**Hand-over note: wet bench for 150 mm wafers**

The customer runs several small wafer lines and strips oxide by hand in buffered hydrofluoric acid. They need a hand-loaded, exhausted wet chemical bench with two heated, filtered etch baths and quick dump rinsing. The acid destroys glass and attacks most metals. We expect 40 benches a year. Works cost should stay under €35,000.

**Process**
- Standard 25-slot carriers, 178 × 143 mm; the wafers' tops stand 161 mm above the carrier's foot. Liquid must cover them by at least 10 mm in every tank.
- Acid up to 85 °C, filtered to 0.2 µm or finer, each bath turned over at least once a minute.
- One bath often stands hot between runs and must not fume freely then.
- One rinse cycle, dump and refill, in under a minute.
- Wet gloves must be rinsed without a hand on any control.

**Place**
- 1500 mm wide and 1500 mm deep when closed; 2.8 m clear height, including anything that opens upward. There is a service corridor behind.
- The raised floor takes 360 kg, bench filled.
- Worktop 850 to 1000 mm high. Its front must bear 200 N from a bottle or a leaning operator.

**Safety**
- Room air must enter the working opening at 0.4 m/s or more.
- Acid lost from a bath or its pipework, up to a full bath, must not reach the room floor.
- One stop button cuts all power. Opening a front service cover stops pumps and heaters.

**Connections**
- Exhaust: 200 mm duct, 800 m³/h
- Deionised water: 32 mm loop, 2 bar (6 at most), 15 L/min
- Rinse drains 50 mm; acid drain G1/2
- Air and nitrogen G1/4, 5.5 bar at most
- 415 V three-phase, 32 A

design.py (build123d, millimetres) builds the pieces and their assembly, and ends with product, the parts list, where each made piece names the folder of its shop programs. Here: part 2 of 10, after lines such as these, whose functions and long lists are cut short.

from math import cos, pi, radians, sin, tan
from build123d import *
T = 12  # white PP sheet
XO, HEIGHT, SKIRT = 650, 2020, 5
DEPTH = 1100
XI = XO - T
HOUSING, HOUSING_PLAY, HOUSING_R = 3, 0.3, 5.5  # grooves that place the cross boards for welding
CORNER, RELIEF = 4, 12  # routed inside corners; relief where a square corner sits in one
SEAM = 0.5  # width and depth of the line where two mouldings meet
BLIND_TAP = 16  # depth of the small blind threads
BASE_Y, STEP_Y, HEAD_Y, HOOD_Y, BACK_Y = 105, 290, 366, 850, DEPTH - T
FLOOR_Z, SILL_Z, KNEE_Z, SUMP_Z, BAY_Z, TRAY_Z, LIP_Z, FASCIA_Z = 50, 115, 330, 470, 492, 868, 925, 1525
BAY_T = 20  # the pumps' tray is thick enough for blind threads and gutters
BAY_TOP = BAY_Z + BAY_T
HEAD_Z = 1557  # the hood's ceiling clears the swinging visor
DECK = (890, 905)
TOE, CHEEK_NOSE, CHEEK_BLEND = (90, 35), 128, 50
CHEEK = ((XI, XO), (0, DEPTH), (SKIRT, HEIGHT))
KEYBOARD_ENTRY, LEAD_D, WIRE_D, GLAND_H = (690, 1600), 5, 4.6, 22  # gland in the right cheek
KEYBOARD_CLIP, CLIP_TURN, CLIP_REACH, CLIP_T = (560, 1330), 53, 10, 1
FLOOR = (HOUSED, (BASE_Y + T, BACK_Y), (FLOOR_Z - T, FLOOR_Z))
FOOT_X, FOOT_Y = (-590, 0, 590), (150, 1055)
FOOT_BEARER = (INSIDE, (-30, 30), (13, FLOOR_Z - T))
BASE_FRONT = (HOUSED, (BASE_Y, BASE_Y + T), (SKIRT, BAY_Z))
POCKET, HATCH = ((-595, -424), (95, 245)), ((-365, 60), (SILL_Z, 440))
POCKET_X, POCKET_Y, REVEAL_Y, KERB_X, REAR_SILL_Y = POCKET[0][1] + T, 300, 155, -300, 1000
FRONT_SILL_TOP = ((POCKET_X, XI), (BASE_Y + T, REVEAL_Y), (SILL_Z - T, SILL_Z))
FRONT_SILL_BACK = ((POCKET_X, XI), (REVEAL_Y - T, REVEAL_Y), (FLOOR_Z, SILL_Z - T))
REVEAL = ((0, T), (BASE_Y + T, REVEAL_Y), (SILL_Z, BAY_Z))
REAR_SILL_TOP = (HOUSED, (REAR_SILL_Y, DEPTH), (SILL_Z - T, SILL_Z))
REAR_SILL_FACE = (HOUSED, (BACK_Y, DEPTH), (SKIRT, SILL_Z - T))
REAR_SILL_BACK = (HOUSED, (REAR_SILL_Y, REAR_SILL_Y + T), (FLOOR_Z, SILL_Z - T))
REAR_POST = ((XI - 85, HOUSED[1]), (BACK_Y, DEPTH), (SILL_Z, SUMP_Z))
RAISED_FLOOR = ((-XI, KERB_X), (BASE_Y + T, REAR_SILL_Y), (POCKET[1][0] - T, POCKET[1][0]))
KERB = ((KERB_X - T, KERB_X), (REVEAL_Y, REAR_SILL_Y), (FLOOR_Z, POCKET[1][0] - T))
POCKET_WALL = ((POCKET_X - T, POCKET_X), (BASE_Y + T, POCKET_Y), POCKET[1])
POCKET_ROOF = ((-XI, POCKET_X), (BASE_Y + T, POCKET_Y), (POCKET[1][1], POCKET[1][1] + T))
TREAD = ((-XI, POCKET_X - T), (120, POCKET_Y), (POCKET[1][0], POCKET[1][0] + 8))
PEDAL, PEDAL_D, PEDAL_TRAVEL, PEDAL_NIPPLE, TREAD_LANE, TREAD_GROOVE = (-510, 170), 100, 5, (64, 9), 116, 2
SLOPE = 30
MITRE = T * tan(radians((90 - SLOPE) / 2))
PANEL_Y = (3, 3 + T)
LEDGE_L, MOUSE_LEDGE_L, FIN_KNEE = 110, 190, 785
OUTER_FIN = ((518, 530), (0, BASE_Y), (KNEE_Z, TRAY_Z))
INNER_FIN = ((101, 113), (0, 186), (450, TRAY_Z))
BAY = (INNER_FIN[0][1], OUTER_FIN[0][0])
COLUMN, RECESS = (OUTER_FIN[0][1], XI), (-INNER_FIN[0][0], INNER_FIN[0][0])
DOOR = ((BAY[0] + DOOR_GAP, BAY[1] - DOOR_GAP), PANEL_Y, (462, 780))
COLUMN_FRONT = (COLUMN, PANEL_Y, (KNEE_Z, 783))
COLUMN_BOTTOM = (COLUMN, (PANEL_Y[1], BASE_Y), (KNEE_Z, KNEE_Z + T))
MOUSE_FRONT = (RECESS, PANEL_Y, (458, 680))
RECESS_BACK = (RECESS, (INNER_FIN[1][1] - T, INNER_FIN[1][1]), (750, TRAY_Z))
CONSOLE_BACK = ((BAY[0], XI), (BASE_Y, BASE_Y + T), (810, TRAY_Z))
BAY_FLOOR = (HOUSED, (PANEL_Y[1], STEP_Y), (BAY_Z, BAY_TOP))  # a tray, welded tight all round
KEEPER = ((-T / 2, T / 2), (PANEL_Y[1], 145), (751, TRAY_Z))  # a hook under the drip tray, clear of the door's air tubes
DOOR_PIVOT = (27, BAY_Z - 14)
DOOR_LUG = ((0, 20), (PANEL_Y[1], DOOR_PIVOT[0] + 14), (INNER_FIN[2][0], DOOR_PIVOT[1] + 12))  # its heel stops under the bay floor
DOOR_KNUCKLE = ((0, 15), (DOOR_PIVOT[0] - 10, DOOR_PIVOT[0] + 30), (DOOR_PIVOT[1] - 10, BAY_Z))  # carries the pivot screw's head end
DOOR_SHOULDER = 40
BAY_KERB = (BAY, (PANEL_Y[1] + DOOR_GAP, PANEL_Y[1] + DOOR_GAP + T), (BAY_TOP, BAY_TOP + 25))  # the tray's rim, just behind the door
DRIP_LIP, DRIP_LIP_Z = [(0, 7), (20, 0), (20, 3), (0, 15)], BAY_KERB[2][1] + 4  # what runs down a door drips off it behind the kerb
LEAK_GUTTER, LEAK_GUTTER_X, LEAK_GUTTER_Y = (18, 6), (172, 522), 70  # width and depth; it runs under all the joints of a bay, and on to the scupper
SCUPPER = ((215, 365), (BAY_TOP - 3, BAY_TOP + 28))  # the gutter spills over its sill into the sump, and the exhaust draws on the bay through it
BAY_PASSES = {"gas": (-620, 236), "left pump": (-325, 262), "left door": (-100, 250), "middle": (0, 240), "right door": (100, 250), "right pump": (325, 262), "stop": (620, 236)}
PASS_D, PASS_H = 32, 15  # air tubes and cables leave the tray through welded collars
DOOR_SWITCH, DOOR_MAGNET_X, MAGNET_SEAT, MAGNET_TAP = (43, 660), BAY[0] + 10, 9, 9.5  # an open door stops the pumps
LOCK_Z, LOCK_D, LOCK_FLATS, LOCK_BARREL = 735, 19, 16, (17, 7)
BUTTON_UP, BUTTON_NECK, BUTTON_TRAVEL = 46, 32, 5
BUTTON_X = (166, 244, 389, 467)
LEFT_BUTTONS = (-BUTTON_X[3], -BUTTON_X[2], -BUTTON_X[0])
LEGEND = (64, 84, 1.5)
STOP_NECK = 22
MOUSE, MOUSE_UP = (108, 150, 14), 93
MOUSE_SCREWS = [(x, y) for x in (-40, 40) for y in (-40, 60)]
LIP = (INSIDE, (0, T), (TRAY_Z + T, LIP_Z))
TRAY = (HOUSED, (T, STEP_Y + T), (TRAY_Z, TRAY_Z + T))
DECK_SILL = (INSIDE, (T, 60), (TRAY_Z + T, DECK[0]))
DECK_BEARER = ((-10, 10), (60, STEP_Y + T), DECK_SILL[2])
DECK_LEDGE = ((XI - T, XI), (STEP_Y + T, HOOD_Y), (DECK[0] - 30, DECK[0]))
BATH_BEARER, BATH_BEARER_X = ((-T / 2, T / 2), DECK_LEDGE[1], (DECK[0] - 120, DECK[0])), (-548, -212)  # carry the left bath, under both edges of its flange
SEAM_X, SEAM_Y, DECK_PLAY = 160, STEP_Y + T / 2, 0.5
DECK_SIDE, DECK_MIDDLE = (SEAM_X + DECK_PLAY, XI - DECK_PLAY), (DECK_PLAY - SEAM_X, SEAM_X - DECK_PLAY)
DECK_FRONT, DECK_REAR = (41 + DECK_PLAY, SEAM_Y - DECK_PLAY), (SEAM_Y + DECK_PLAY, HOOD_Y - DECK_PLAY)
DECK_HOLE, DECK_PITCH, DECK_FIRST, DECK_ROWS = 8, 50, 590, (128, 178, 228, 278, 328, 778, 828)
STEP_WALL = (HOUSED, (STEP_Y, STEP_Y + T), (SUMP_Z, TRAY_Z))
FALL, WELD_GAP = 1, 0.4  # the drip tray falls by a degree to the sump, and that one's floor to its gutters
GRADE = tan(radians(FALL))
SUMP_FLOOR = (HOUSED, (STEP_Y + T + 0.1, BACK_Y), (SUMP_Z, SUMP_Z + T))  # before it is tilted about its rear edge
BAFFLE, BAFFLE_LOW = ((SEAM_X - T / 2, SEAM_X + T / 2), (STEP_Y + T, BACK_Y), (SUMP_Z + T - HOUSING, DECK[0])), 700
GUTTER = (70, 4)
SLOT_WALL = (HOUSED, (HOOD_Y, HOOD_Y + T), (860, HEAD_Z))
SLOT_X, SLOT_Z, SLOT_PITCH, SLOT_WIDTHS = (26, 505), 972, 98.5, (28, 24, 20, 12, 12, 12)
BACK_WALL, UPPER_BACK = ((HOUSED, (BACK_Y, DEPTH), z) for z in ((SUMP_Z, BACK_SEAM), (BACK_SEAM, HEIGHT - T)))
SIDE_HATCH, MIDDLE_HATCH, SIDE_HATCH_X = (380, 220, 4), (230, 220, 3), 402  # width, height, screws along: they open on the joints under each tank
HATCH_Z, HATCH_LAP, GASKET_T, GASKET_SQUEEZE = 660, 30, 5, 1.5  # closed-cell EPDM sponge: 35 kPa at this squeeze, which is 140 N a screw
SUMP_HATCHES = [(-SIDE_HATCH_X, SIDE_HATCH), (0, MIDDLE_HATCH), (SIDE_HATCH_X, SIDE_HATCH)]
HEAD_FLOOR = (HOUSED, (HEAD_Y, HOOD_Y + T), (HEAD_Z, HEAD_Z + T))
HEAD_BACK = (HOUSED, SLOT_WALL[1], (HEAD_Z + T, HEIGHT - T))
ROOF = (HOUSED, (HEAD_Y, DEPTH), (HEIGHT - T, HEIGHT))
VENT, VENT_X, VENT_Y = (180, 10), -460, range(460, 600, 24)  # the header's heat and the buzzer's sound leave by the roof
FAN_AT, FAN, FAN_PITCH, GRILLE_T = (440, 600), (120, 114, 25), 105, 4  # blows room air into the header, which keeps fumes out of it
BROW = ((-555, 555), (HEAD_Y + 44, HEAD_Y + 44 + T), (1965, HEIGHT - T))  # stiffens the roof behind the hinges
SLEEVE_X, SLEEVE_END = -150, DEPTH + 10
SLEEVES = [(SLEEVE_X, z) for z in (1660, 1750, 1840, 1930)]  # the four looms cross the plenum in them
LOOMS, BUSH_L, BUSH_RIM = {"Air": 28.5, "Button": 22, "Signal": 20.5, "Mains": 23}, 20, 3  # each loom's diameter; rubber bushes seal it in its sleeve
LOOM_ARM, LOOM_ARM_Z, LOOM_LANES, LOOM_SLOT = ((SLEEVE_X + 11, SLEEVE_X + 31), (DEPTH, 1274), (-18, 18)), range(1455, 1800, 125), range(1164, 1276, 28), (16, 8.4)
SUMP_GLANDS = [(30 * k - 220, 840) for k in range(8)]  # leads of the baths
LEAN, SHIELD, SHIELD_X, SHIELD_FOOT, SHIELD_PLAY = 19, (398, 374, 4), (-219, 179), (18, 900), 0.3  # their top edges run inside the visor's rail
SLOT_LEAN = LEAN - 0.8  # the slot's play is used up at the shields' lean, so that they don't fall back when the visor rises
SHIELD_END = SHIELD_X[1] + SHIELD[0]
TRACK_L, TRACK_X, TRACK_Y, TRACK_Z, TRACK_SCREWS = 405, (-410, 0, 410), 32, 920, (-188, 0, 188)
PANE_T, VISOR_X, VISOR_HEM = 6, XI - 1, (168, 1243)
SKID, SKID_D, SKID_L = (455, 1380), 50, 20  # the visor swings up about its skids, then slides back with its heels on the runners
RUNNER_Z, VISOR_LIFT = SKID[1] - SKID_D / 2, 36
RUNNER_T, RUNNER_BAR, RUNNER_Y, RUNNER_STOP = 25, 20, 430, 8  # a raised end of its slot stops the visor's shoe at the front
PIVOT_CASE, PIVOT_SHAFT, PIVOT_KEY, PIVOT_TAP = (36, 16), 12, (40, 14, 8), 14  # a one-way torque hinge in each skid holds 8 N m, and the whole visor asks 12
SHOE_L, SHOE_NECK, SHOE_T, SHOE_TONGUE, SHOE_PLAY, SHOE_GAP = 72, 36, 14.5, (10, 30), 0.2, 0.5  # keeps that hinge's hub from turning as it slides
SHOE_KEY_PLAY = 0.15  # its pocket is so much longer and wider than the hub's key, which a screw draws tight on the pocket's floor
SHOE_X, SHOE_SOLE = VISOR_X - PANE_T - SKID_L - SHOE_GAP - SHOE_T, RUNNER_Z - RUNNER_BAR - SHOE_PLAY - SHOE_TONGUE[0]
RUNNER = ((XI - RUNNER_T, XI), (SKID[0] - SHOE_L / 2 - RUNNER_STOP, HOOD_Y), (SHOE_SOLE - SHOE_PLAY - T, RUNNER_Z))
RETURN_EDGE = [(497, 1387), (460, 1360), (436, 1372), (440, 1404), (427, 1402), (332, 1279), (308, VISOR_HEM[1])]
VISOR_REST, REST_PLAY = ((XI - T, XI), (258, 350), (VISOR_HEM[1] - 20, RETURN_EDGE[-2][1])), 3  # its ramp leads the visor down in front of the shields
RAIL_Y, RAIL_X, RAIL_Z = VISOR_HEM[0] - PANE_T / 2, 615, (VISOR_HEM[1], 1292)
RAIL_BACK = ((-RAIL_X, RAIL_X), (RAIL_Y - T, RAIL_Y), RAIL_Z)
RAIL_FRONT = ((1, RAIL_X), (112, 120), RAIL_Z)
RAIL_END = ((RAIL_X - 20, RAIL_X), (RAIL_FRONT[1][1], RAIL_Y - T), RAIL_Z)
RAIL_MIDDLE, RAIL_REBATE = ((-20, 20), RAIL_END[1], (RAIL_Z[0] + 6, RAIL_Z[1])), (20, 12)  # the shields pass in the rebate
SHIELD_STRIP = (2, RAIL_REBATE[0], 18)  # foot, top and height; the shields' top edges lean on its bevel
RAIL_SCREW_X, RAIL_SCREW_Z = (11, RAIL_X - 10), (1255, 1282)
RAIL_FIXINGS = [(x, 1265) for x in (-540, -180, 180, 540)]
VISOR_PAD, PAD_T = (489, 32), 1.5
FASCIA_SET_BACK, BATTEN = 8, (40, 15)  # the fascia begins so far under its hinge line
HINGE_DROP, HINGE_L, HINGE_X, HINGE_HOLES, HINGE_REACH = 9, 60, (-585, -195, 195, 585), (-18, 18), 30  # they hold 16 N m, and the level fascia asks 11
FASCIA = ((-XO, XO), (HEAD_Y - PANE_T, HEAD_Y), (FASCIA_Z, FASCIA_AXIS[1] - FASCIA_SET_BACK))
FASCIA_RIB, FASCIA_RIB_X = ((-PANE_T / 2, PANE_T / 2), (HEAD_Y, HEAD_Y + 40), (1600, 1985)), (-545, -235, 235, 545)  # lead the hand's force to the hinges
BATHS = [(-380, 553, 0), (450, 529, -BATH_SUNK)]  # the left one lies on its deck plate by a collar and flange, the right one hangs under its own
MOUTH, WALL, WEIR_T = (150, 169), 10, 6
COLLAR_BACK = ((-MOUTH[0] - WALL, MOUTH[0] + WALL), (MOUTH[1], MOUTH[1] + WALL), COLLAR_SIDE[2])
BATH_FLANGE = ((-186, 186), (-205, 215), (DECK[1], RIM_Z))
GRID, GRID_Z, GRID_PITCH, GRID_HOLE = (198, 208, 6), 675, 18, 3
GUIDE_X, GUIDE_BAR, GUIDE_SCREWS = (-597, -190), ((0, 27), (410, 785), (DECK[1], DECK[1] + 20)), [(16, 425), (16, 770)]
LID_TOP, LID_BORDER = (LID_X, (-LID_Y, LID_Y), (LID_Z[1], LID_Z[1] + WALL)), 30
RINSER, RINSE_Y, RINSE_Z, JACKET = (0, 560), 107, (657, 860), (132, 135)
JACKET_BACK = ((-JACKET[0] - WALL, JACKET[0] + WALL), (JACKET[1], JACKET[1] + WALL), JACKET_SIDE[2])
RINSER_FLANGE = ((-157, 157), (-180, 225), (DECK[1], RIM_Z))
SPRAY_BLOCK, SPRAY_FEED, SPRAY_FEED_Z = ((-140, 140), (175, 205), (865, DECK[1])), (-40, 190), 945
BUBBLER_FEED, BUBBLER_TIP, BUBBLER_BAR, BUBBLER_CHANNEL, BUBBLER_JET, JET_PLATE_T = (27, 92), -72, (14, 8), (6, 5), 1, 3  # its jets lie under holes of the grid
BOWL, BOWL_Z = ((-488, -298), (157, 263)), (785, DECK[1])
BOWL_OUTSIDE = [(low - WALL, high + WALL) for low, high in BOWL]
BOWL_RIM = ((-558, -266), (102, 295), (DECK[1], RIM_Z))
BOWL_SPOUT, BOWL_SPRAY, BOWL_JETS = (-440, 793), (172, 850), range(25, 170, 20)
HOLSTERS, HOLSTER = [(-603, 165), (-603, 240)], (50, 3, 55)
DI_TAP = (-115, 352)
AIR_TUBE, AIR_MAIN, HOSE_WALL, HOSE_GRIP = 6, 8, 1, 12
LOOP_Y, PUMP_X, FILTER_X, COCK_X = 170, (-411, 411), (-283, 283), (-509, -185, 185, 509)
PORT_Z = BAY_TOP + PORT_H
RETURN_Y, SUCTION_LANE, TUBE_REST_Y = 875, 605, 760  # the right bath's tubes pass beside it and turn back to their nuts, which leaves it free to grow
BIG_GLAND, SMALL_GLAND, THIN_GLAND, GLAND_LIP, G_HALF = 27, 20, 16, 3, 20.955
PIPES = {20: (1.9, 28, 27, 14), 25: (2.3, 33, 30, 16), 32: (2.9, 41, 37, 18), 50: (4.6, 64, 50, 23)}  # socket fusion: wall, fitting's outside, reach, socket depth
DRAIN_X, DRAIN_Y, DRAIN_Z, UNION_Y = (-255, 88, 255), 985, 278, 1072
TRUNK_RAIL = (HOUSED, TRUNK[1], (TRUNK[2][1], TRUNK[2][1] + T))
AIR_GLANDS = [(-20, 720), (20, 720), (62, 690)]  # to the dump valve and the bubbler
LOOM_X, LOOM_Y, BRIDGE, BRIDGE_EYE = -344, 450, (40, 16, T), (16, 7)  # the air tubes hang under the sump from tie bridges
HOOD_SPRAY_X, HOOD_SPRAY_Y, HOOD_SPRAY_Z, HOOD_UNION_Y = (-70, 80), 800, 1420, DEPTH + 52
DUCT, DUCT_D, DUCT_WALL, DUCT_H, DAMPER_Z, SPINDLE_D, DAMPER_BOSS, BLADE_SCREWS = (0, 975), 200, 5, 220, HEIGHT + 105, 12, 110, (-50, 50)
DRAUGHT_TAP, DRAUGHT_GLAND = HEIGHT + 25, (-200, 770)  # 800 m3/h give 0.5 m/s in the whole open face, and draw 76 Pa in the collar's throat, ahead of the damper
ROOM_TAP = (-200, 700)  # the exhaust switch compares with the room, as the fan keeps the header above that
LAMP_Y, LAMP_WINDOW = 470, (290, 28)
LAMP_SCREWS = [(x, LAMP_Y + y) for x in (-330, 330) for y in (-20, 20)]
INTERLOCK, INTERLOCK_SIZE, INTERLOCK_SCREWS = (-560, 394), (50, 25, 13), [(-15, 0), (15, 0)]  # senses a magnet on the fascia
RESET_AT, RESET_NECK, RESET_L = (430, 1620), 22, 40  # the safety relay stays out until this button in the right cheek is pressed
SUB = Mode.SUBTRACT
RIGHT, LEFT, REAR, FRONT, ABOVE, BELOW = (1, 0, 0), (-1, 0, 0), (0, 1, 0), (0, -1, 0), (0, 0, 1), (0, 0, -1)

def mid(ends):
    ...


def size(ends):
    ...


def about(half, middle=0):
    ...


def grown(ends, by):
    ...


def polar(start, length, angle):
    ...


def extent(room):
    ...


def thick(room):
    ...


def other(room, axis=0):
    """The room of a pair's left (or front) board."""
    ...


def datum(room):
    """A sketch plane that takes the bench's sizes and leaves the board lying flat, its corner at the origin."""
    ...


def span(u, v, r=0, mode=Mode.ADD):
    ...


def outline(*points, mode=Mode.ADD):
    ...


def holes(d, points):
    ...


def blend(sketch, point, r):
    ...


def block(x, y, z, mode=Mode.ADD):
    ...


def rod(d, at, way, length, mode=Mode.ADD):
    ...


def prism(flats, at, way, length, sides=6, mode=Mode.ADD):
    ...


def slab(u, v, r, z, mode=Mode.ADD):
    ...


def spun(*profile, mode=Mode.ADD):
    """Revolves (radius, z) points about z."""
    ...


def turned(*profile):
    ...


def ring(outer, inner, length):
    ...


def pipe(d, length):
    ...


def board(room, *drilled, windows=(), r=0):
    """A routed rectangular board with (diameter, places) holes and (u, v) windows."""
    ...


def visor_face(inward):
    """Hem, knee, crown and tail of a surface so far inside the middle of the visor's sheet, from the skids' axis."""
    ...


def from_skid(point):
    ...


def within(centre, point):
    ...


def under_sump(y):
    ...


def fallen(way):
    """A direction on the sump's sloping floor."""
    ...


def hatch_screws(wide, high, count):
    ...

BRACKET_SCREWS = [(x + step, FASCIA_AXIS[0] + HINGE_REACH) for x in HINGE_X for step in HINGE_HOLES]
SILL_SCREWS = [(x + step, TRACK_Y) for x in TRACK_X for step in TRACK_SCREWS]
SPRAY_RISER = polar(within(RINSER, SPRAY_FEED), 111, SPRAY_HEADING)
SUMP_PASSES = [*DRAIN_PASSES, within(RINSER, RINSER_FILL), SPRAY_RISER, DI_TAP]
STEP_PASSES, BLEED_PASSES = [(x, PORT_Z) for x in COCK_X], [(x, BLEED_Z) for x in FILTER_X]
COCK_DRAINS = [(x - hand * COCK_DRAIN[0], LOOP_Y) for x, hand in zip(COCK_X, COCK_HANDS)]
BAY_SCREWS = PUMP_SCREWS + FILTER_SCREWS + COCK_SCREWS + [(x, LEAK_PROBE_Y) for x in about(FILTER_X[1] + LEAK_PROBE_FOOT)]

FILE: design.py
LEAK_GUTTERS = {f"{side} gutter {name}": room for side, x, along in zip(("left", "right"), FILTER_X, about(mid(LEAK_GUTTER_X))) for name, room in (
    ("under the joints", (about(size(LEAK_GUTTER_X) / 2, along), about(LEAK_GUTTER[0] / 2, LOOP_Y))), ("to the scupper", (about(LEAK_GUTTER[0] / 2, x), (LEAK_GUTTER_Y, STEP_Y + HOUSING_R + 0.5))))}
TUBE_REST = (about(18), (TUBE_REST_Y, TUBE_REST_Y + T), (under_sump(TUBE_REST_Y) + T, PORT_Z))
HATCH_SCREWS = [within((x, HATCH_Z), p) for x, hatch in SUMP_HATCHES for p in hatch_screws(*hatch)]
DOOR_SWITCH_Z = [DOOR_SWITCH[1] + step for step, _ in INTERLOCK_SCREWS]
MAGNET_HOLES = [(x - DOOR[0][0], z - DOOR[2][0], 0) for x in (DOOR_MAGNET_X, sum(BAY) - DOOR_MAGNET_X) for z in DOOR_SWITCH_Z]  # at both edges, so that a door fits either bay
BOWL_ELBOW, BOWL_RISER = ((BOWL[0][1] + 40, y) for y in (BOWL_SPRAY[0], 262))
BEARER_X = (DECK_BEARER[0][1] - XI, -SEAM_X, SEAM_X, XI - DECK_BEARER[0][1])
TRAY_LANES = [grown(ends, DECK_BEARER[0][0]) for ends in zip(BEARER_X, BEARER_X[1:])]
BUBBLER_JETS = [(x, (k + 0.5) * GRID_PITCH) for x in about(BUBBLER_FEED[0]) for k in range(-4, 4)]
FAN_SCREWS = [(x, y) for x in about(FAN_PITCH / 2) for y in about(FAN_PITCH / 2)]
CLIP_SCREW = polar(KEYBOARD_CLIP, CLIP_REACH, CLIP_TURN - 90)

# Each tie bridge: what it is welded to, its foot, the way it stands and the way its bundle runs
BRIDGES = {
    **{name: ("Sump floor-1", (x, y, under_sump(y)), fallen(BELOW), fallen(along)) for name, x, y, along in (
        ("rear", LOOM_X, 1030, FRONT), ("mid", LOOM_X, 760, FRONT), ("front", LOOM_X, 580, FRONT), ("cross", -250, LOOM_Y, RIGHT), ("centre", -60, LOOM_Y, RIGHT),
        ("foot front", -540, 500, REAR), ("foot rear", -540, 1030, REAR), ("left front", -490, 500, REAR), ("left rear", -490, 1030, REAR), ("gas", -605, 500, FRONT),
        ("stop", 570, 500, REAR), ("right front", 530, 500, REAR), ("right rear", 530, 930, REAR), ("back right", 380, 1060, LEFT), ("back left", -160, 1060, LEFT),
        ("alarm", -240, 1036, LEFT), ("pump", 240, LOOM_Y, RIGHT))},
    **{f"{side} door": (f"Door-{k + 1}", (-281 * way[0], PANEL_Y[1], 620), REAR, way) for k, (side, way) in enumerate((("left", RIGHT), ("right", LEFT)))},
    **{f"{side} bay": ("Bay floor-1", (x, 138, BAY_TOP), ABOVE, REAR) for side, x in (("left", -123), ("right", 123))},
    **{f"{side} under": ("Bay floor-1", (310 * way[0], 220, BAY_Z), BELOW, way) for side, way in (("left", LEFT), ("right", RIGHT))},
    **{f"reset {k}": ("Roof-1", (x, 445, ROOF[2][0]), BELOW, LEFT) for k, x in enumerate((560, 100, -360), 1)},
    **{f"{name} {level}": ("Back wall-1", (x, DEPTH, z), REAR, ABOVE) for name, x in (("sensors", SLEEVE_X), ("heaters", -90)) for level, z in (("low", 1090), ("high", 1240))},
    **{name: ("Header back-1", (200, HOOD_Y, z), FRONT, RIGHT) for name, z in (("mains", 1950), ("pointer tie", 1880), ("card", 1705))},
    "lamp": ("Header floor-1", (-400, 560, HEAD_Z + T), ABOVE, FRONT),
    "interlock": ("Header floor-1", (-622, 620, HEAD_Z + T), ABOVE, REAR),
}


# ---- Shell and base: white PP, routed and hot-air welded
def housing(y, z):
    """The groove for a board's end; its round corners lie beyond the board."""
    return [grown(ends, HOUSING_PLAY / 2 if size(ends) in (T, BAY_T) else HOUSING_R + 0.5) for ends in (y, z)]


HOUSINGS = {
    **{name: housing(*room[1:]) for name, room in (
        ("floor", FLOOR), ("rear sill back", REAR_SILL_BACK), ("rear sill top", REAR_SILL_TOP), ("trunking rail", TRUNK_RAIL), ("base front", BASE_FRONT),
        ("bay floor", BAY_FLOOR), ("step wall", STEP_WALL), ("drip tray", TRAY), ("header floor", HEAD_FLOOR), ("roof", ROOF))},
    "slotted wall and header back": housing(SLOT_WALL[1], (SLOT_WALL[2][0], HEAD_BACK[2][1])),
    "back": housing(BACK_WALL[1], CHEEK[2]),
}
SUMP_HOUSING = {"sump floor": housing(*SUMP_FLOOR[1:])}
SUMP_DATUM = Plane(datum(CHEEK).location * Pos(BACK_Y, SUMP_Z + T) * Rot(0, 0, -FALL) * Pos(-BACK_Y, -SUMP_Z - T))


def cheek(grooved_from, *drilled):
    with BuildPart() as part:
        with BuildSketch(datum(CHEEK)) as side:
            outline((TOE[0], SKIRT), (DEPTH, SKIRT), (DEPTH, HEIGHT), (HEAD_Y, HEIGHT), (HEAD_Y, FASCIA_Z - 2), (CHEEK_NOSE, LIP_Z), (0, LIP_Z), (0, KNEE_Z), TOE)
            blend(side, (CHEEK_NOSE, LIP_Z), CHEEK_BLEND)
            blend(side, (HEAD_Y, FASCIA_Z), 2 * CORNER)
            for d, points in drilled:
                holes(d, points)
        extrude(amount=T)
        for plane, grooves in ((datum(CHEEK), HOUSINGS), (SUMP_DATUM, SUMP_HOUSING)):
            with BuildSketch(plane.offset(grooved_from)):
                for y, z in grooves.values():
                    span(y, z, HOUSING_R)
            extrude(amount=HOUSING, mode=SUB)
    return part.part


def make_left_cheek():
    return cheek(T - HOUSING)


def make_right_cheek():
    return cheek(0, (16, [KEYBOARD_ENTRY]), (RESET_NECK, [RESET_AT]), (4, [CLIP_SCREW]))


def make_floor():
    return board(FLOOR)


def make_foot_bearer():
    return board(FOOT_BEARER, (10, [(x, 0) for x in FOOT_X]))


def make_base_front():
    return board(BASE_FRONT, windows=[POCKET, HATCH])


def make_front_sill_top():
    return board(FRONT_SILL_TOP)


def make_front_sill_back():
    return board(FRONT_SILL_BACK)


def make_reveal():
    return board(REVEAL)


def make_rear_sill_top():
    return board(REAR_SILL_TOP)


def make_rear_sill_face():
    return board(REAR_SILL_FACE)


def make_rear_sill_back():
    return board(REAR_SILL_BACK)


def make_rear_post():
    return board(REAR_POST)


def make_kerb():
    return board(KERB)


def make_raised_floor():
    with BuildPart() as part:
        with BuildSketch(datum(RAISED_FLOOR)):
            span(*extent(RAISED_FLOOR))
            span((POCKET_X, 0), (0, REVEAL_Y), mode=SUB)
            holes(RELIEF, [(POCKET_X + CORNER, REVEAL_Y - CORNER)])
        extrude(amount=T)
    return part.part


def make_pocket_wall():
    return board(POCKET_WALL)


def make_pocket_roof():
    return board(POCKET_ROOF)


def make_tread():
    with BuildPart() as part:
        add(board(TREAD))
        with BuildSketch(datum(TREAD).offset(thick(TREAD))):
            for x in about(TREAD_LANE / 2, PEDAL[0]):
                span(about(TREAD_GROOVE / 2, x), TREAD[1])
        extrude(amount=-TREAD_GROOVE, mode=SUB)
    return part.part


def make_levelling_foot():
    with BuildPart() as part:
        spun((0, 0), (20, 0), (20, SKIRT), (12, 10), (5, 10), (5, 35), (0, 35))
        block(about(18), about(20), (0, 35), Mode.INTERSECT)  # a flat spanner turns it under the skirt
    return part.part


def make_foot_bellows_base():
    r, (reach, z) = PEDAL_D / 2, PEDAL_NIPPLE
    with BuildPart() as part:
        spun((0, 0), (r - 1, 0), (r, 2), (r - 0.5, 9), (r - 2, 13), (r - 5, 16), (r - 5, 3), (0, 3))
        rod(10, (r - 4, 0, z), RIGHT, reach - r + 4)
        rod(AIR_TUBE, (reach, 0, z), LEFT, HOSE_GRIP, SUB)
    return part.part


def make_foot_bellows_dome():
    r, low = PEDAL_D / 2 - 5.2, 3 + PEDAL_TRAVEL
    return turned((0, low), (r, low), (r, 16), (36, 18), (35, 19), (28, 20), (27, 21), (20, 21.5), (19, 22.5), (12, 22.5), (11, 23), (0, 23))


# ---- Console
FIN_TOP = FIN_KNEE + BASE_Y * tan(radians(SLOPE))


def make_outer_fin():
    with BuildPart() as part:
        with BuildSketch(datum(OUTER_FIN)):
            outline((0, KNEE_Z), (BASE_Y, KNEE_Z), (BASE_Y, FIN_TOP), (0, FIN_KNEE))
            holes(6, [DOOR_PIVOT])
        extrude(amount=T)
    return part.part


def make_inner_fin():
    (_, back), (low, _) = extent(INNER_FIN)
    with BuildPart() as part:
        with BuildSketch(datum(INNER_FIN)) as side:
            outline((0, low), (BASE_Y, low), (BASE_Y, 660), (back, 740), (back, TRAY_Z), (BASE_Y, TRAY_Z), (BASE_Y, FIN_TOP), (0, FIN_KNEE))
            blend(side, (BASE_Y, 660), 20)
            blend(side, (BASE_Y, FIN_TOP), CORNER)
            holes(6, [DOOR_PIVOT])
            holes(5, [(DOOR_SWITCH[0], z) for z in DOOR_SWITCH_Z])
        extrude(amount=T)
    return part.part


def make_bay_floor():
    fins = [fin[0] for room in (INNER_FIN, OUTER_FIN) for fin in (room, other(room))]
    with BuildPart() as part:
        with BuildSketch(datum(BAY_FLOOR)):
            span(*extent(BAY_FLOOR))
            for x in fins:
                span(x, (0, BASE_Y + CORNER), CORNER, SUB)
            for room in (other(BAY_KERB), BAY_KERB):
                span(room[0], (0, room[1][0]), mode=SUB)
            holes(SMALL_GLAND, [BOWL_RISER])
            holes(THIN_GLAND, COCK_DRAINS)
            holes(PASS_D, BAY_PASSES.values())
        extrude(amount=BAY_T)
        with BuildSketch(datum(BAY_FLOOR).offset(BAY_T)):
            for x, y in LEAK_GUTTERS.values():
                span(x, y, HOUSING_R)
        extrude(amount=-LEAK_GUTTER[1], mode=SUB)
        with BuildSketch(datum(BAY_FLOOR).offset(BAY_T)), Locations(*BAY_SCREWS):
            Circle(3)
        extrude(amount=-BLIND_TAP, mode=SUB)
    return part.part


def make_bay_collar():
    return pipe(PASS_D, BAY_T + PASS_H)


def mitred_front(room):
    """An upright panel whose top edge is mitred to its ledge."""
    high = size(room[2])
    with BuildPart() as part:
        add(board(room))
        with BuildSketch(Plane.YZ):
            outline((high - MITRE, 0), (high, 0), (high, T))
        extrude(amount=size(room[0]), mode=SUB)
    return part.part


def ledge(ends, length, *drilled):
    """A sloping ledge, from the middle of its mitred front edge; its face is z = 0."""
    with BuildPart() as part:
        with BuildSketch(Plane.YZ):
            outline((0, 0), (MITRE, -T), (length, -T), (length, 0))
        extrude(amount=size(ends) / 2, both=True)
        for d, points in drilled:
            with Locations(*[(x - mid(ends), y) for x, y in points]):
                Hole(d / 2)
    return part.part


def make_door():
    with BuildPart() as part:
        add(mitred_front(DOOR))
        with BuildSketch(datum(DOOR)) as hole:  # the cam lock's standard double-D hole, 19 x 16
            with Locations((mid(BAY), LOCK_Z)):
                Circle(LOCK_D / 2 + 0.3)
                Rectangle(LOCK_FLATS + 0.4, 2 * LOCK_D, mode=Mode.INTERSECT)
            fillet(hole.vertices(), CORNER)
        extrude(amount=T, mode=SUB)
        for at in MAGNET_HOLES:
            rod(4, at, ABOVE, MAGNET_TAP, SUB)
    return part.part


def make_drip_lip():
    with BuildPart() as part:
        with BuildSketch(Plane.YZ):
            outline(*DRIP_LIP)
        extrude(amount=size(DOOR[0]) / 2, both=True)
    return part.part


def make_left_button_ledge():
    return ledge(other(DOOR)[0], LEDGE_L, (BUTTON_NECK + 0.5, [(x, BUTTON_UP) for x in LEFT_BUTTONS]))


def make_right_button_ledge():
    return ledge(DOOR[0], LEDGE_L, (BUTTON_NECK + 0.5, [(x, BUTTON_UP) for x in BUTTON_X]))


def make_door_lug():
    (front, back), (heel, top) = extent(DOOR_LUG)
    with BuildPart() as part:
        with BuildSketch(datum(DOOR_LUG)) as side:
            outline((front, DOOR[2][0]), (DOOR_PIVOT[0], heel), (back, heel), (back, top), (front, top))
            blend(side, (back, top), 13)
            holes(8.2, [DOOR_PIVOT])
        extrude(amount=thick(DOOR_LUG))
    return part.part


def make_door_knuckle():
    (front, back), (low, top) = extent(DOOR_KNUCKLE)
    with BuildPart() as part:
        with BuildSketch(datum(DOOR_KNUCKLE)) as side:
            outline((front, low), (mid((front, back)), low), (back, top - 6), (back, top), (front, top))
            blend(side, (front, low), DOOR_PIVOT[1] - low)
            holes(8, [DOOR_PIVOT])
        extrude(amount=thick(DOOR_KNUCKLE))
    return part.part


def make_shoulder_screw():
    top = DOOR_SHOULDER + 5.5
    with BuildPart() as part:
        spun((0, -11), (3, -11), (3, 0), (4, 0), (4, DOOR_SHOULDER), (6.5, DOOR_SHOULDER), (6.5, top), (0, top))
        prism(4, (0, 0, top), BELOW, 3, mode=SUB)
    return part.part


def make_bay_kerb():
    return board(BAY_KERB)


def make_keeper():
    """The door shuts on its nose, and the lock's cam turns up into the notch behind it."""
    (nose, back), (low, top) = extent(KEEPER)
    notch, throat = [(nose + T, 770), (nose + 2 * T + 2, 770)], (CONSOLE_BACK[1][1], CONSOLE_BACK[2][0] - 6)
    with BuildPart() as part:
        with BuildSketch(datum(KEEPER)) as side:
            outline((nose, low), (notch[0][0], low), *notch, (notch[1][0], low), (80, low), (back, 790), (back, top), (throat[0], top), throat, (72, throat[1]), (nose, 771))
            for corner in (*notch, throat):
                blend(side, corner, CORNER)
        extrude(amount=T)
    return part.part


def make_column_front():
    return mitred_front(COLUMN_FRONT)


def make_column_bottom():
    return board(COLUMN_BOTTOM)


def make_blank_ledge():
    return ledge(COLUMN, LEDGE_L)


def make_stop_ledge():
    with BuildPart() as part:
        add(ledge(COLUMN, LEDGE_L, (STOP_NECK + 0.3, [(mid(COLUMN), BUTTON_UP)])))
        rod(48, (0, BUTTON_UP, -5), BELOW, T, SUB)  # leaves the 5 mm that a 22 mm button clamps
    return part.part


def make_mouse_front():
    return mitred_front(MOUSE_FRONT)


def make_mouse_ledge():
    return ledge(RECESS, MOUSE_LEDGE_L, (4.5, [(x, MOUSE_UP + y) for x, y in MOUSE_SCREWS]), (36, [(0, MOUSE_UP + 50)]))

def make_recess_back():
    return board(RECESS_BACK)


def make_console_back():
    return board(CONSOLE_BACK)


def make_legend_plate():
    with BuildPart() as part:
        with BuildSketch():
            RectangleRounded(*LEGEND[:2], 1)
            Circle(BUTTON_NECK / 2 + 0.25, mode=SUB)
        extrude(amount=LEGEND[2])
    return part.part


def make_air_button_body():
    neck = BUTTON_NECK / 2
    return turned((0, -36), (2, -36), (2, -26), (neck, -26), (neck, 0), (28, 0), (28, 3), (27, 4), (22, 4), (22, 18), (0, 18))


def make_air_button_cap():
    with BuildPart() as part:
        spun((22.2, 4 + BUTTON_TRAVEL), (26, 4 + BUTTON_TRAVEL), (25, 27), (0, 28), (0, 24), (22.2, 24))
        fillet(part.edges().filter_by(GeomType.CIRCLE).sort_by(Axis.Z)[-1], 3)
    return part.part


def make_start_button_body():
    neck = BUTTON_NECK / 2
    return turned((0, -36), (2, -36), (2, -26), (neck, -26), (neck, 0), (31, 0), (31, 2), (28, 4.5), (13, 6), (13, -10), (0, -10))


def make_start_button_plunger():
    return turned((0, BUTTON_TRAVEL - 10), (12.8, BUTTON_TRAVEL - 10), (12.8, 8), (11.5, 9), (0, 9))


def panel_nut(d, flats, high):
    with BuildPart() as part:
        prism(flats, (0, 0, 0), ABOVE, high)
        Hole(d / 2)
    return part.part


def make_button_nut():
    return panel_nut(BUTTON_NECK, 40, 7)


def make_stop_body():
    neck = STOP_NECK / 2
    return turned((0, -16), (neck, -16), (neck, 0), (14.75, 0), (14.75, 11), (8, 11), (8, 22), (0, 22))


def make_stop_head():
    return turned((8.2, 16), (15, 16), (20, 22), (20, 29), (17, 32), (0, 33), (0, 27), (8.2, 27))


def make_stop_nut():
    return ring(29, STOP_NECK, 6)


def make_stop_contacts():
    with BuildPart() as part:
        block(about(15), about(19), (-47, -13))
        rod(STOP_NECK, (0, 0, -16), ABOVE, 3, SUB)
    return part.part


def make_lock_body():
    with BuildPart() as part:
        spun((4.1, -22), (LOCK_D / 2, -22), (LOCK_D / 2, 0), (14, 0), (14, 3), (4.1, 3))
        for x in about(LOCK_FLATS / 2 + 2):
            block(about(2, x), about(LOCK_D), (-22, 0), SUB)
    return part.part


def make_lock_knob():
    """A teardrop whose tip curls out for the finger."""
    with BuildPart() as part:
        with BuildSketch():
            Circle(16)
            outline(polar((0, 0), 16, -15), polar((0, -23), 10, -15), polar((0, -23), 10, 195), polar((0, 0), 16, 195))
            with Locations((0, -23)):
                Circle(10)
        extrude(amount=22)
        with BuildSketch(Plane.YZ) as side:
            outline((17, 3.1), (17, 16), (-18, 16), (-28, 21), (-34, 21), (-34, 12), (-15, 3.1))
            blend(side, (-18, 16), 12)
        extrude(amount=17, both=True, mode=Mode.INTERSECT)
        rod(8, (0, 0, -28), ABOVE, 32)
        rod(LOCK_BARREL[0], (0, 0, 16), BELOW, LOCK_BARREL[1], SUB)
    return part.part


def make_lock_barrel():
    """Its face is z = 0."""
    with BuildPart() as part:
        rod(LOCK_BARREL[0], (0, 0, 0), BELOW, LOCK_BARREL[1])
        spun((5.5, 0), (6.5, 0), (6.5, -1), (5.5, -1), mode=SUB)
        block(about(1), about(4.5), (-5, 0), SUB)
    return part.part


def make_lock_cam():
    with BuildPart() as part:
        slab(about(9), (-9, 30), 5, (0, 3))
        Hole(4)
    return part.part


def make_lock_nut():
    return panel_nut(LOCK_D, 24, 5)


def make_mouse_case():
    with BuildPart() as part:
        slab(about(MOUSE[0] / 2), about(MOUSE[1] / 2), 3, (0, MOUSE[2]))
        chamfer(part.edges().group_by(Axis.Z)[-1], 1.5)
        with BuildSketch(Plane.XY.offset(MOUSE[2] / 2)):  # seam between the case's halves
            RectangleRounded(*MOUSE[:2], 3)
            offset(amount=-SEAM, mode=SUB)
        extrude(amount=SEAM, mode=SUB)
        for x, y in MOUSE_SCREWS:
            rod(4, (x, y, 0), ABOVE, 10, SUB)
    return part.part


def make_mouse_key():
    with BuildPart() as part:
        with BuildSketch() as key:
            outline((5, -36), (44, -36), (44, 12), (24, 12), (18, -6), (5, -13))
            fillet(key.vertices(), 4)
        extrude(amount=3)
    return part.part


def make_mouse_disc():
    return turned((0, 0), (13, 0), (13, 3), (10, 5), (6, 3.5), (0, 3))


# ---- Sump, deck and hood
def make_lip():
    return board(LIP)


def make_drip_tray():
    u, v = BOWL_OUTSIDE
    with BuildPart() as part:
        add(board(TRAY, (12, HOLSTERS[:1])))
        with BuildSketch(datum(TRAY)):
            span(u, v)
            with Locations(*[(x, y) for x in grown(u, -1.5) for y in grown(v, -1.5)]):
                Circle(2.5)  # lets the bowl's corners in, and is filled by its weld
        extrude(amount=T, mode=SUB)
        with BuildSketch(datum(TRAY).offset(T)), Locations(*SILL_SCREWS):
            Circle(4)  # room for the tips of the track screws
        extrude(amount=-3, mode=SUB)
        front, back = (y - TRAY[1][0] for y in DECK_BEARER[1])
        for lane in TRAY_LANES:
            with BuildSketch(Plane.YZ.offset(lane[0] - TRAY[0][0])):
                outline((front, T), (back, T), (back, T - GRADE * (back - front)))
            extrude(amount=size(lane), mode=SUB)
    return part.part


def make_deck_sill():
    return board(DECK_SILL, (4, SILL_SCREWS))


def make_deck_bearer():
    return board(DECK_BEARER)


def make_deck_ledge():
    return board(DECK_LEDGE)


def make_bath_bearer():
    return board(BATH_BEARER)


def make_step_wall():
    return board(STEP_WALL, (BIG_GLAND, STEP_PASSES), (12, BLEED_PASSES), (20, [BOWL_SPOUT]), windows=[other(SCUPPER), SCUPPER])


def make_sump_floor():
    """Three compartments, each with a gutter to its own drain."""
    side = (BAFFLE[0][1] + 15, XI - 15)
    with BuildPart() as part:
        add(board(SUMP_FLOOR, (SMALL_GLAND + WELD_GAP, SUMP_PASSES), (12 + WELD_GAP, AIR_GLANDS), (50 + WELD_GAP, [(x, DRAIN_Y) for x in DRAIN_X])))
        with BuildSketch(datum(SUMP_FLOOR).offset(T)):
            for ends in ((-side[1], -side[0]), about(BAFFLE[0][0] - 15), side):
                span(ends, about(GUTTER[0] / 2, DRAIN_Y), 12)
        extrude(amount=-GUTTER[1], mode=SUB)
        with BuildSketch(datum(SUMP_FLOOR).offset(T)):
            for room in (other(BAFFLE), BAFFLE):
                span(grown(room[0], HOUSING_PLAY / 2), SUMP_FLOOR[1])
        extrude(amount=-HOUSING, mode=SUB)
    return part.part


def make_baffle():
    with BuildPart() as part:
        with BuildSketch(datum(BAFFLE)):
            outline(*[(y, under_sump(y) + T - HOUSING) for y in BAFFLE[1]], *[(y, DECK[0]) for y in BAFFLE[1][::-1]])
            span((HOOD_Y, DEPTH + 50), (BAFFLE_LOW, DECK[1] + 50), 20, SUB)
        extrude(amount=T)
    return part.part


def make_slotted_wall():
    with BuildPart() as part:
        with BuildSketch(datum(SLOT_WALL)):
            span(*extent(SLOT_WALL))
            for row, width in enumerate(SLOT_WIDTHS):
                with Locations(*[(x, SLOT_Z + row * SLOT_PITCH) for x in about(mid(SLOT_X))]):
                    SlotOverall(size(SLOT_X), width, mode=SUB)
            holes(25, [(HOOD_SPRAY_X[0], HOOD_SPRAY_Z)])
        extrude(amount=T)
    return part.part


def make_back_wall():
    return board(BACK_WALL, (16, SUMP_GLANDS), (25, [(HOOD_SPRAY_X[0], HOOD_SPRAY_Z)]), (6, HATCH_SCREWS),
                 windows=[(about(wide / 2, x), about(high / 2, HATCH_Z)) for x, (wide, high, _) in SUMP_HATCHES])


def hatch_plate(hatch, thickness, opened=False):
    wide, high, _ = hatch
    with BuildPart() as part:
        with BuildSketch():
            RectangleRounded(wide + 2 * HATCH_LAP, high + 2 * HATCH_LAP, HATCH_LAP / 2)
            holes(6.6, hatch_screws(*hatch))
            if opened:
                RectangleRounded(wide, high, CORNER, mode=SUB)
        extrude(amount=thickness)
    return part.part


def make_side_hatch():
    return hatch_plate(SIDE_HATCH, PANE_T)


def make_middle_hatch():
    return hatch_plate(MIDDLE_HATCH, PANE_T)


def make_side_hatch_gasket():
    return hatch_plate(SIDE_HATCH, GASKET_T, opened=True)


def make_middle_hatch_gasket():
    return hatch_plate(MIDDLE_HATCH, GASKET_T, opened=True)


def make_upper_back_wall():
    return board(UPPER_BACK, (50, SLEEVES))


def make_header_floor():
    return board(HEAD_FLOOR, (5, LAMP_SCREWS + [within(INTERLOCK, p) for p in INTERLOCK_SCREWS]), windows=[(about(LAMP_WINDOW[0]), about(LAMP_WINDOW[1], LAMP_Y))])


def make_header_back():
    return board(HEAD_BACK, (50, SLEEVES))


def make_roof():
    return board(ROOF, (DUCT_D, [DUCT]), (12, [DRAUGHT_GLAND]), (5, [ROOM_TAP]), (5.5, BRACKET_SCREWS), (FAN[1], [FAN_AT]), (4.5, [within(FAN_AT, p) for p in FAN_SCREWS]),
                 windows=[(about(VENT[0] / 2, VENT_X), about(VENT[1] / 2, y)) for y in VENT_Y])


def make_brow():
    return board(BROW)


def make_runner():
    """The skid runs on its top, and the shoe's tongue in its slot."""
    (_, (front, rear), (foot, top)), slot = RUNNER, (SHOE_SOLE - SHOE_PLAY, RUNNER_Z - RUNNER_BAR)
    ends = (front + RUNNER_STOP, rear - 15)
    with BuildPart() as part:
        with BuildSketch(datum(RUNNER)) as side:
            span((front, rear), (foot, slot[0] + RUNNER_STOP))
            span((RUNNER_Y, rear), (foot, top))
            span(ends, slot, mode=SUB)
            holes(size(slot), [(ends[1], mid(slot))])
            blend(side, (ends[0], slot[0]), CORNER)
        extrude(amount=RUNNER_T)
    return part.part


def make_visor_shoe():
    """About the skid's axis. Its tongue slides in the runner's slot, and its pocket takes the key of the torque hinge."""
    sole, top = SHOE_SOLE - SKID[1], RUNNER_Z - SKID[1]
    with BuildPart() as part:
        with BuildSketch() as side:
            Circle(SKID_D / 2)
            span(about(SHOE_NECK / 2), (sole, 0))
            span(about(SHOE_L / 2), (sole, top - CORNER), CORNER)
            for x in about(SHOE_NECK / 2):
                blend(side, (x, top - CORNER), CORNER)
                blend(side, (x, top / 2), CORNER)
            Circle(2.75, mode=SUB)
        extrude(amount=SHOE_TONGUE[1])
        block(about(SHOE_L), (sole + SHOE_TONGUE[0], SKID_D), (SHOE_T, SHOE_TONGUE[1]), SUB)
        with BuildSketch(Plane.XY.offset(SHOE_T)):
            SlotOverall(*[side + SHOE_KEY_PLAY for side in PIVOT_KEY[:2]])
        extrude(amount=-PIVOT_KEY[2], mode=SUB)
    return part.part


def make_visor_rest():
    (front, back), (low, top) = extent(VISOR_REST)
    head, foot = ((y + REST_PLAY, z) for y, z in RETURN_EDGE[-2:])
    with BuildPart() as part:
        with BuildSketch(datum(VISOR_REST)) as side:
            outline((front, low), (back, low), (back, top), head, foot, (front, foot[1]))
            blend(side, foot, CORNER)
        extrude(amount=T)
    return part.part


def make_sleeve():
    return pipe(50, SLEEVE_END - HOOD_Y)


def loom_bush(loom):
    """Pressed into the sleeve as far as z = 0."""
    bore, plug = LOOMS[loom] / 2, 25 - PIPES[50][0] + 0.5
    return turned((bore, -BUSH_L), (plug - 1, -BUSH_L), (plug, 3 - BUSH_L), (plug, 0), (25, 0), (25, BUSH_RIM), (bore + 2, BUSH_RIM), (bore, 0))


def make_loom_arm():
    """Each loom is tied to the bar between two slots."""
    with BuildPart() as part:
        with BuildSketch(datum(LOOM_ARM)) as side:
            span(*extent(LOOM_ARM))
            fillet(side.vertices().group_by(Axis.X)[-1], 2 * CORNER)
            with Locations((mid((LOOM_LANES[0], LOOM_LANES[-1])), 0)), GridLocations(LOOM_LANES.step, 0, len(LOOMS) + 1, 1):
                SlotOverall(*LOOM_SLOT, rotation=90, mode=SUB)
        extrude(amount=thick(LOOM_ARM))
    return part.part


def deck_plate(room, *drilled, windows=(), covered=()):
    """A lift-out plate, perforated wherever nothing stands on it."""
    x, y = (grown(ends, -12) for ends in extent(room))
    places = [(DECK_FIRST - k * DECK_PITCH, row) for k in range(2 * XI // DECK_PITCH) for row in DECK_ROWS]
    lies_in = lambda p, u, v: u[0] < p[0] < u[1] and v[0] < p[1] < v[1]
    places = [p for p in places if lies_in(p, x, y) and not any(lies_in(p, grown(u, 6), grown(v, 6)) for u, v in covered)]
    return board(room, (DECK_HOLE, places), *drilled, windows=windows)


def shifted(room, centre):
    return [(a + c, b + c) for (a, b), c in zip(room, centre[:2])]


def make_left_front_deck():
    return deck_plate(other((DECK_SIDE, DECK_FRONT, DECK)), (24, HOLSTERS), windows=[[grown(ends, 2) for ends in BOWL_OUTSIDE]], covered=[((-XI, BOWL_RIM[0][1]), BOWL_RIM[1])])


def make_middle_front_deck():
    return deck_plate((DECK_MIDDLE, DECK_FRONT, DECK))


def make_right_front_deck():
    return deck_plate((DECK_SIDE, DECK_FRONT, DECK))


def make_left_rear_deck():
    hole = shifted((grown(COLLAR_BACK[0], 2), (-COLLAR_BACK[1][1] - 13, BATH_FLANGE[1][1] - 6)), BATHS[0])  # the bleed elbow passes before the collar, and the leads behind it
    covered = [shifted(BATH_FLANGE, BATHS[0]), *[shifted(GUIDE_BAR, (x, 0)) for x in GUIDE_X]]
    return deck_plate(other((DECK_SIDE, DECK_REAR, DECK)), windows=[hole], covered=covered)


def make_middle_rear_deck():
    hole = shifted((grown(JACKET_BACK[0], 2), grown((-JACKET_BACK[1][1], SPRAY_BLOCK[1][1]), 2)), RINSER)
    covered = [shifted(RINSER_FLANGE, RINSER), *[(about(16, x), about(16, y)) for x, y in (SPRAY_RISER, DI_TAP)]]
    return deck_plate((DECK_MIDDLE, DECK_REAR, DECK), (20, [SPRAY_RISER]), (SMALL_GLAND, [DI_TAP]), windows=[hole], covered=covered)


def make_right_rear_deck():
    """Of the material of the right bath, which is welded under it."""
    covered = shifted((BATH_FLANGE[0], LID_TOP[1]), BATHS[1])
    return deck_plate((DECK_SIDE, DECK_REAR, DECK), windows=[shifted(map(about, MOUTH), BATHS[1])], covered=[covered])


# ---- Shields, visor and fascia
SLOT_DEEP = (TRACK_Z - SHIELD_FOOT[1]) / cos(radians(LEAN))


def make_track():
    """The shields stand in its leaning slot."""
    wide, high = DECK_FRONT[0] - DECK_PLAY - T, TRACK_Z - DECK[0]
    with BuildPart() as part:
        with BuildSketch(Plane.YZ):
            span((0, wide), (0, high))
            with Locations(Pos(SHIELD_FOOT[0] - T, SHIELD_FOOT[1] - DECK[0]) * Rot(0, 0, 90 - SLOT_LEAN)):
                span((0, 2 * SLOT_DEEP), (-SHIELD_PLAY, SHIELD[2]), mode=SUB)
        extrude(amount=TRACK_L / 2, both=True)
        with Locations(*[(x, TRACK_Y - T, high) for x in TRACK_SCREWS]):
            CounterSinkHole(2.25, 4.5, counter_sink_angle=90)
    return part.part


def make_track_stop():
    return board(((0, TRACK_X[2] + TRACK_L / 2 - SHIELD_END), (0, 18), (0, SHIELD[2])))


def make_shield():
    return board(((0, SHIELD[0]), (0, SHIELD[1]), (0, SHIELD[2])), r=1)


def make_visor():
    outer, inner = visor_face(-PANE_T / 2), visor_face(PANE_T / 2)
    with BuildPart() as part:
        with BuildSketch(Plane.YZ) as section:
            outline(*outer, *inner[::-1])
            for k in (1, 2):
                blend(section, outer[k], 2 * PANE_T)
                blend(section, inner[k], PANE_T)
        extrude(amount=VISOR_X, both=True)
        for x, z in RAIL_FIXINGS:
            rod(5.5, (x, *from_skid((RAIL_Y, z))), REAR, PANE_T, SUB)
    return part.part


def make_visor_return():
    inner = visor_face(PANE_T / 2)
    with BuildPart() as part:
        with BuildSketch() as side:
            outline(*inner, *map(from_skid, RETURN_EDGE))
            for corner in (*inner[1:3], *map(from_skid, RETURN_EDGE[3:5])):
                blend(side, corner, PANE_T)
        extrude(amount=PANE_T)
    return part.part


def make_visor_skid():
    r, bore, floor = SKID_D / 2, PIVOT_CASE[0] / 2 + 0.05, SKID_L - PIVOT_CASE[1]
    return turned((0, 0), (r, 0), (r, SKID_L - 2), (r - 2, SKID_L), (bore, SKID_L), (bore, floor), (0, floor))


def make_visor_hinge_case():
    """Bonded into the skid, whose face is z = 0."""
    (d, deep), bore = PIVOT_CASE, PIVOT_SHAFT / 2
    return turned((0, -deep), (d / 2, -deep), (d / 2, 0), (bore, 0), (bore, -3), (d / 2 - 4, -3), (d / 2 - 4, 2 - deep), (0, 2 - deep))


def make_visor_hinge_hub():
    with BuildPart() as part:
        with BuildSketch(Plane.XY.offset(SHOE_GAP)):
            SlotOverall(*PIVOT_KEY[:2])
        extrude(amount=PIVOT_KEY[2])
        rod(PIVOT_SHAFT, (0, 0, SHOE_GAP), BELOW, SHOE_GAP + PIVOT_CASE[1] - 2)
        rod(PIVOT_CASE[0] - 8, (0, 0, -3), BELOW, PIVOT_CASE[1] - 5)  # the friction drum, shut in the case
        rod(5, (0, 0, SHOE_GAP + PIVOT_KEY[2]), BELOW, PIVOT_TAP, SUB)
    return part.part


def make_fascia_batten():
    """Cemented behind the fascia's top edge, to take the hinge screws."""
    with BuildPart() as part:
        with BuildSketch():
            span(about(XI - 8), (-BATTEN[0], 0))
            holes(5, [(x, FASCIA_SET_BACK - HINGE_REACH) for x, _ in BRACKET_SCREWS])
        extrude(amount=BATTEN[1])
    return part.part


def make_fascia_rib():
    """Cemented to the fascia's back and over its batten."""
    (front, back), (low, top) = extent(FASCIA_RIB)
    notch = (front + BATTEN[1], FASCIA[2][1] - BATTEN[0])
    with BuildPart() as part:
        with BuildSketch(datum(FASCIA_RIB)):
            outline((front, low), (front + 10, low), (back, notch[1] - 100), (back, top), (notch[0], top), notch, (front, notch[1]))
            holes(2 * CORNER, [within(notch, (-2, 2))])
        extrude(amount=PANE_T)
    return part.part


def make_hinge_bracket():
    with BuildPart() as part:
        block(about(HINGE_L / 2), (PANE_T / 2, HINGE_REACH + 12), (HINGE_DROP - 5, HINGE_DROP))
        for x in (-HINGE_L / 2, HINGE_L / 4):
            rod(11, (x, 0, 0), RIGHT, HINGE_L / 4)
            block((x, x + HINGE_L / 4), (PANE_T / 2, 8), (0, HINGE_DROP))
        rod(6, (-HINGE_L / 2, 0, 0), RIGHT, HINGE_L)
        for x in HINGE_HOLES:
            rod(5, (x, HINGE_REACH, 0), ABOVE, HINGE_DROP, SUB)
    return part.part


def make_hinge_leaf():
    knuckle, seat = about(HINGE_L / 4 - 0.2), -PANE_T / 2 - BATTEN[1]
    with BuildPart() as part:
        block(about(HINGE_L / 2), (-HINGE_REACH - 12, -2), (seat - 3, seat))
        block(knuckle, (-5, -2), (seat, 0))
        rod(11, (knuckle[0], 0, 0), RIGHT, size(knuckle))
        rod(6, (-HINGE_L / 2, 0, 0), RIGHT, HINGE_L, SUB)
        for x in HINGE_HOLES:
            rod(5.5, (x, -HINGE_REACH, seat), BELOW, 3, SUB)
    return part.part


def make_rail_back():
    return board(RAIL_BACK, (5, RAIL_FIXINGS))


def make_rail_front():
    with BuildPart() as part:
        add(board(RAIL_FRONT, r=5))
        with Locations(*[(x - RAIL_FRONT[0][0], z - RAIL_Z[0], thick(RAIL_FRONT)) for x in RAIL_SCREW_X for z in RAIL_SCREW_Z]):
            CounterSinkHole(2.25, 4.5, counter_sink_angle=90)
    return part.part


def make_rail_end():
    with BuildPart() as part:
        add(board(RAIL_END))
        for z in RAIL_SCREW_Z:
            rod(4, (0, z - RAIL_Z[0], thick(RAIL_END) / 2), RIGHT, BLIND_TAP, SUB)
    return part.part


def make_rail_middle():
    deep, high = RAIL_REBATE
    with BuildPart() as part:
        add(board(RAIL_MIDDLE, (4, [(x, z) for x in about(RAIL_SCREW_X[0]) for z in RAIL_SCREW_Z])))
        block((0, size(RAIL_MIDDLE[0])), (0, high), (0, deep), SUB)
    return part.part


def make_shield_strip():
    foot, top, high = SHIELD_STRIP
    with BuildPart() as part:
        with BuildSketch(Plane.YZ):
            outline((0, 0), (0, high), (-top, high), (-foot, 0))
        extrude(amount=RAIL_END[0][0], both=True)
    return part.part


def make_visor_pad():
    return turned((0, 0), (10, 0), (10, PAD_T), (0, PAD_T))
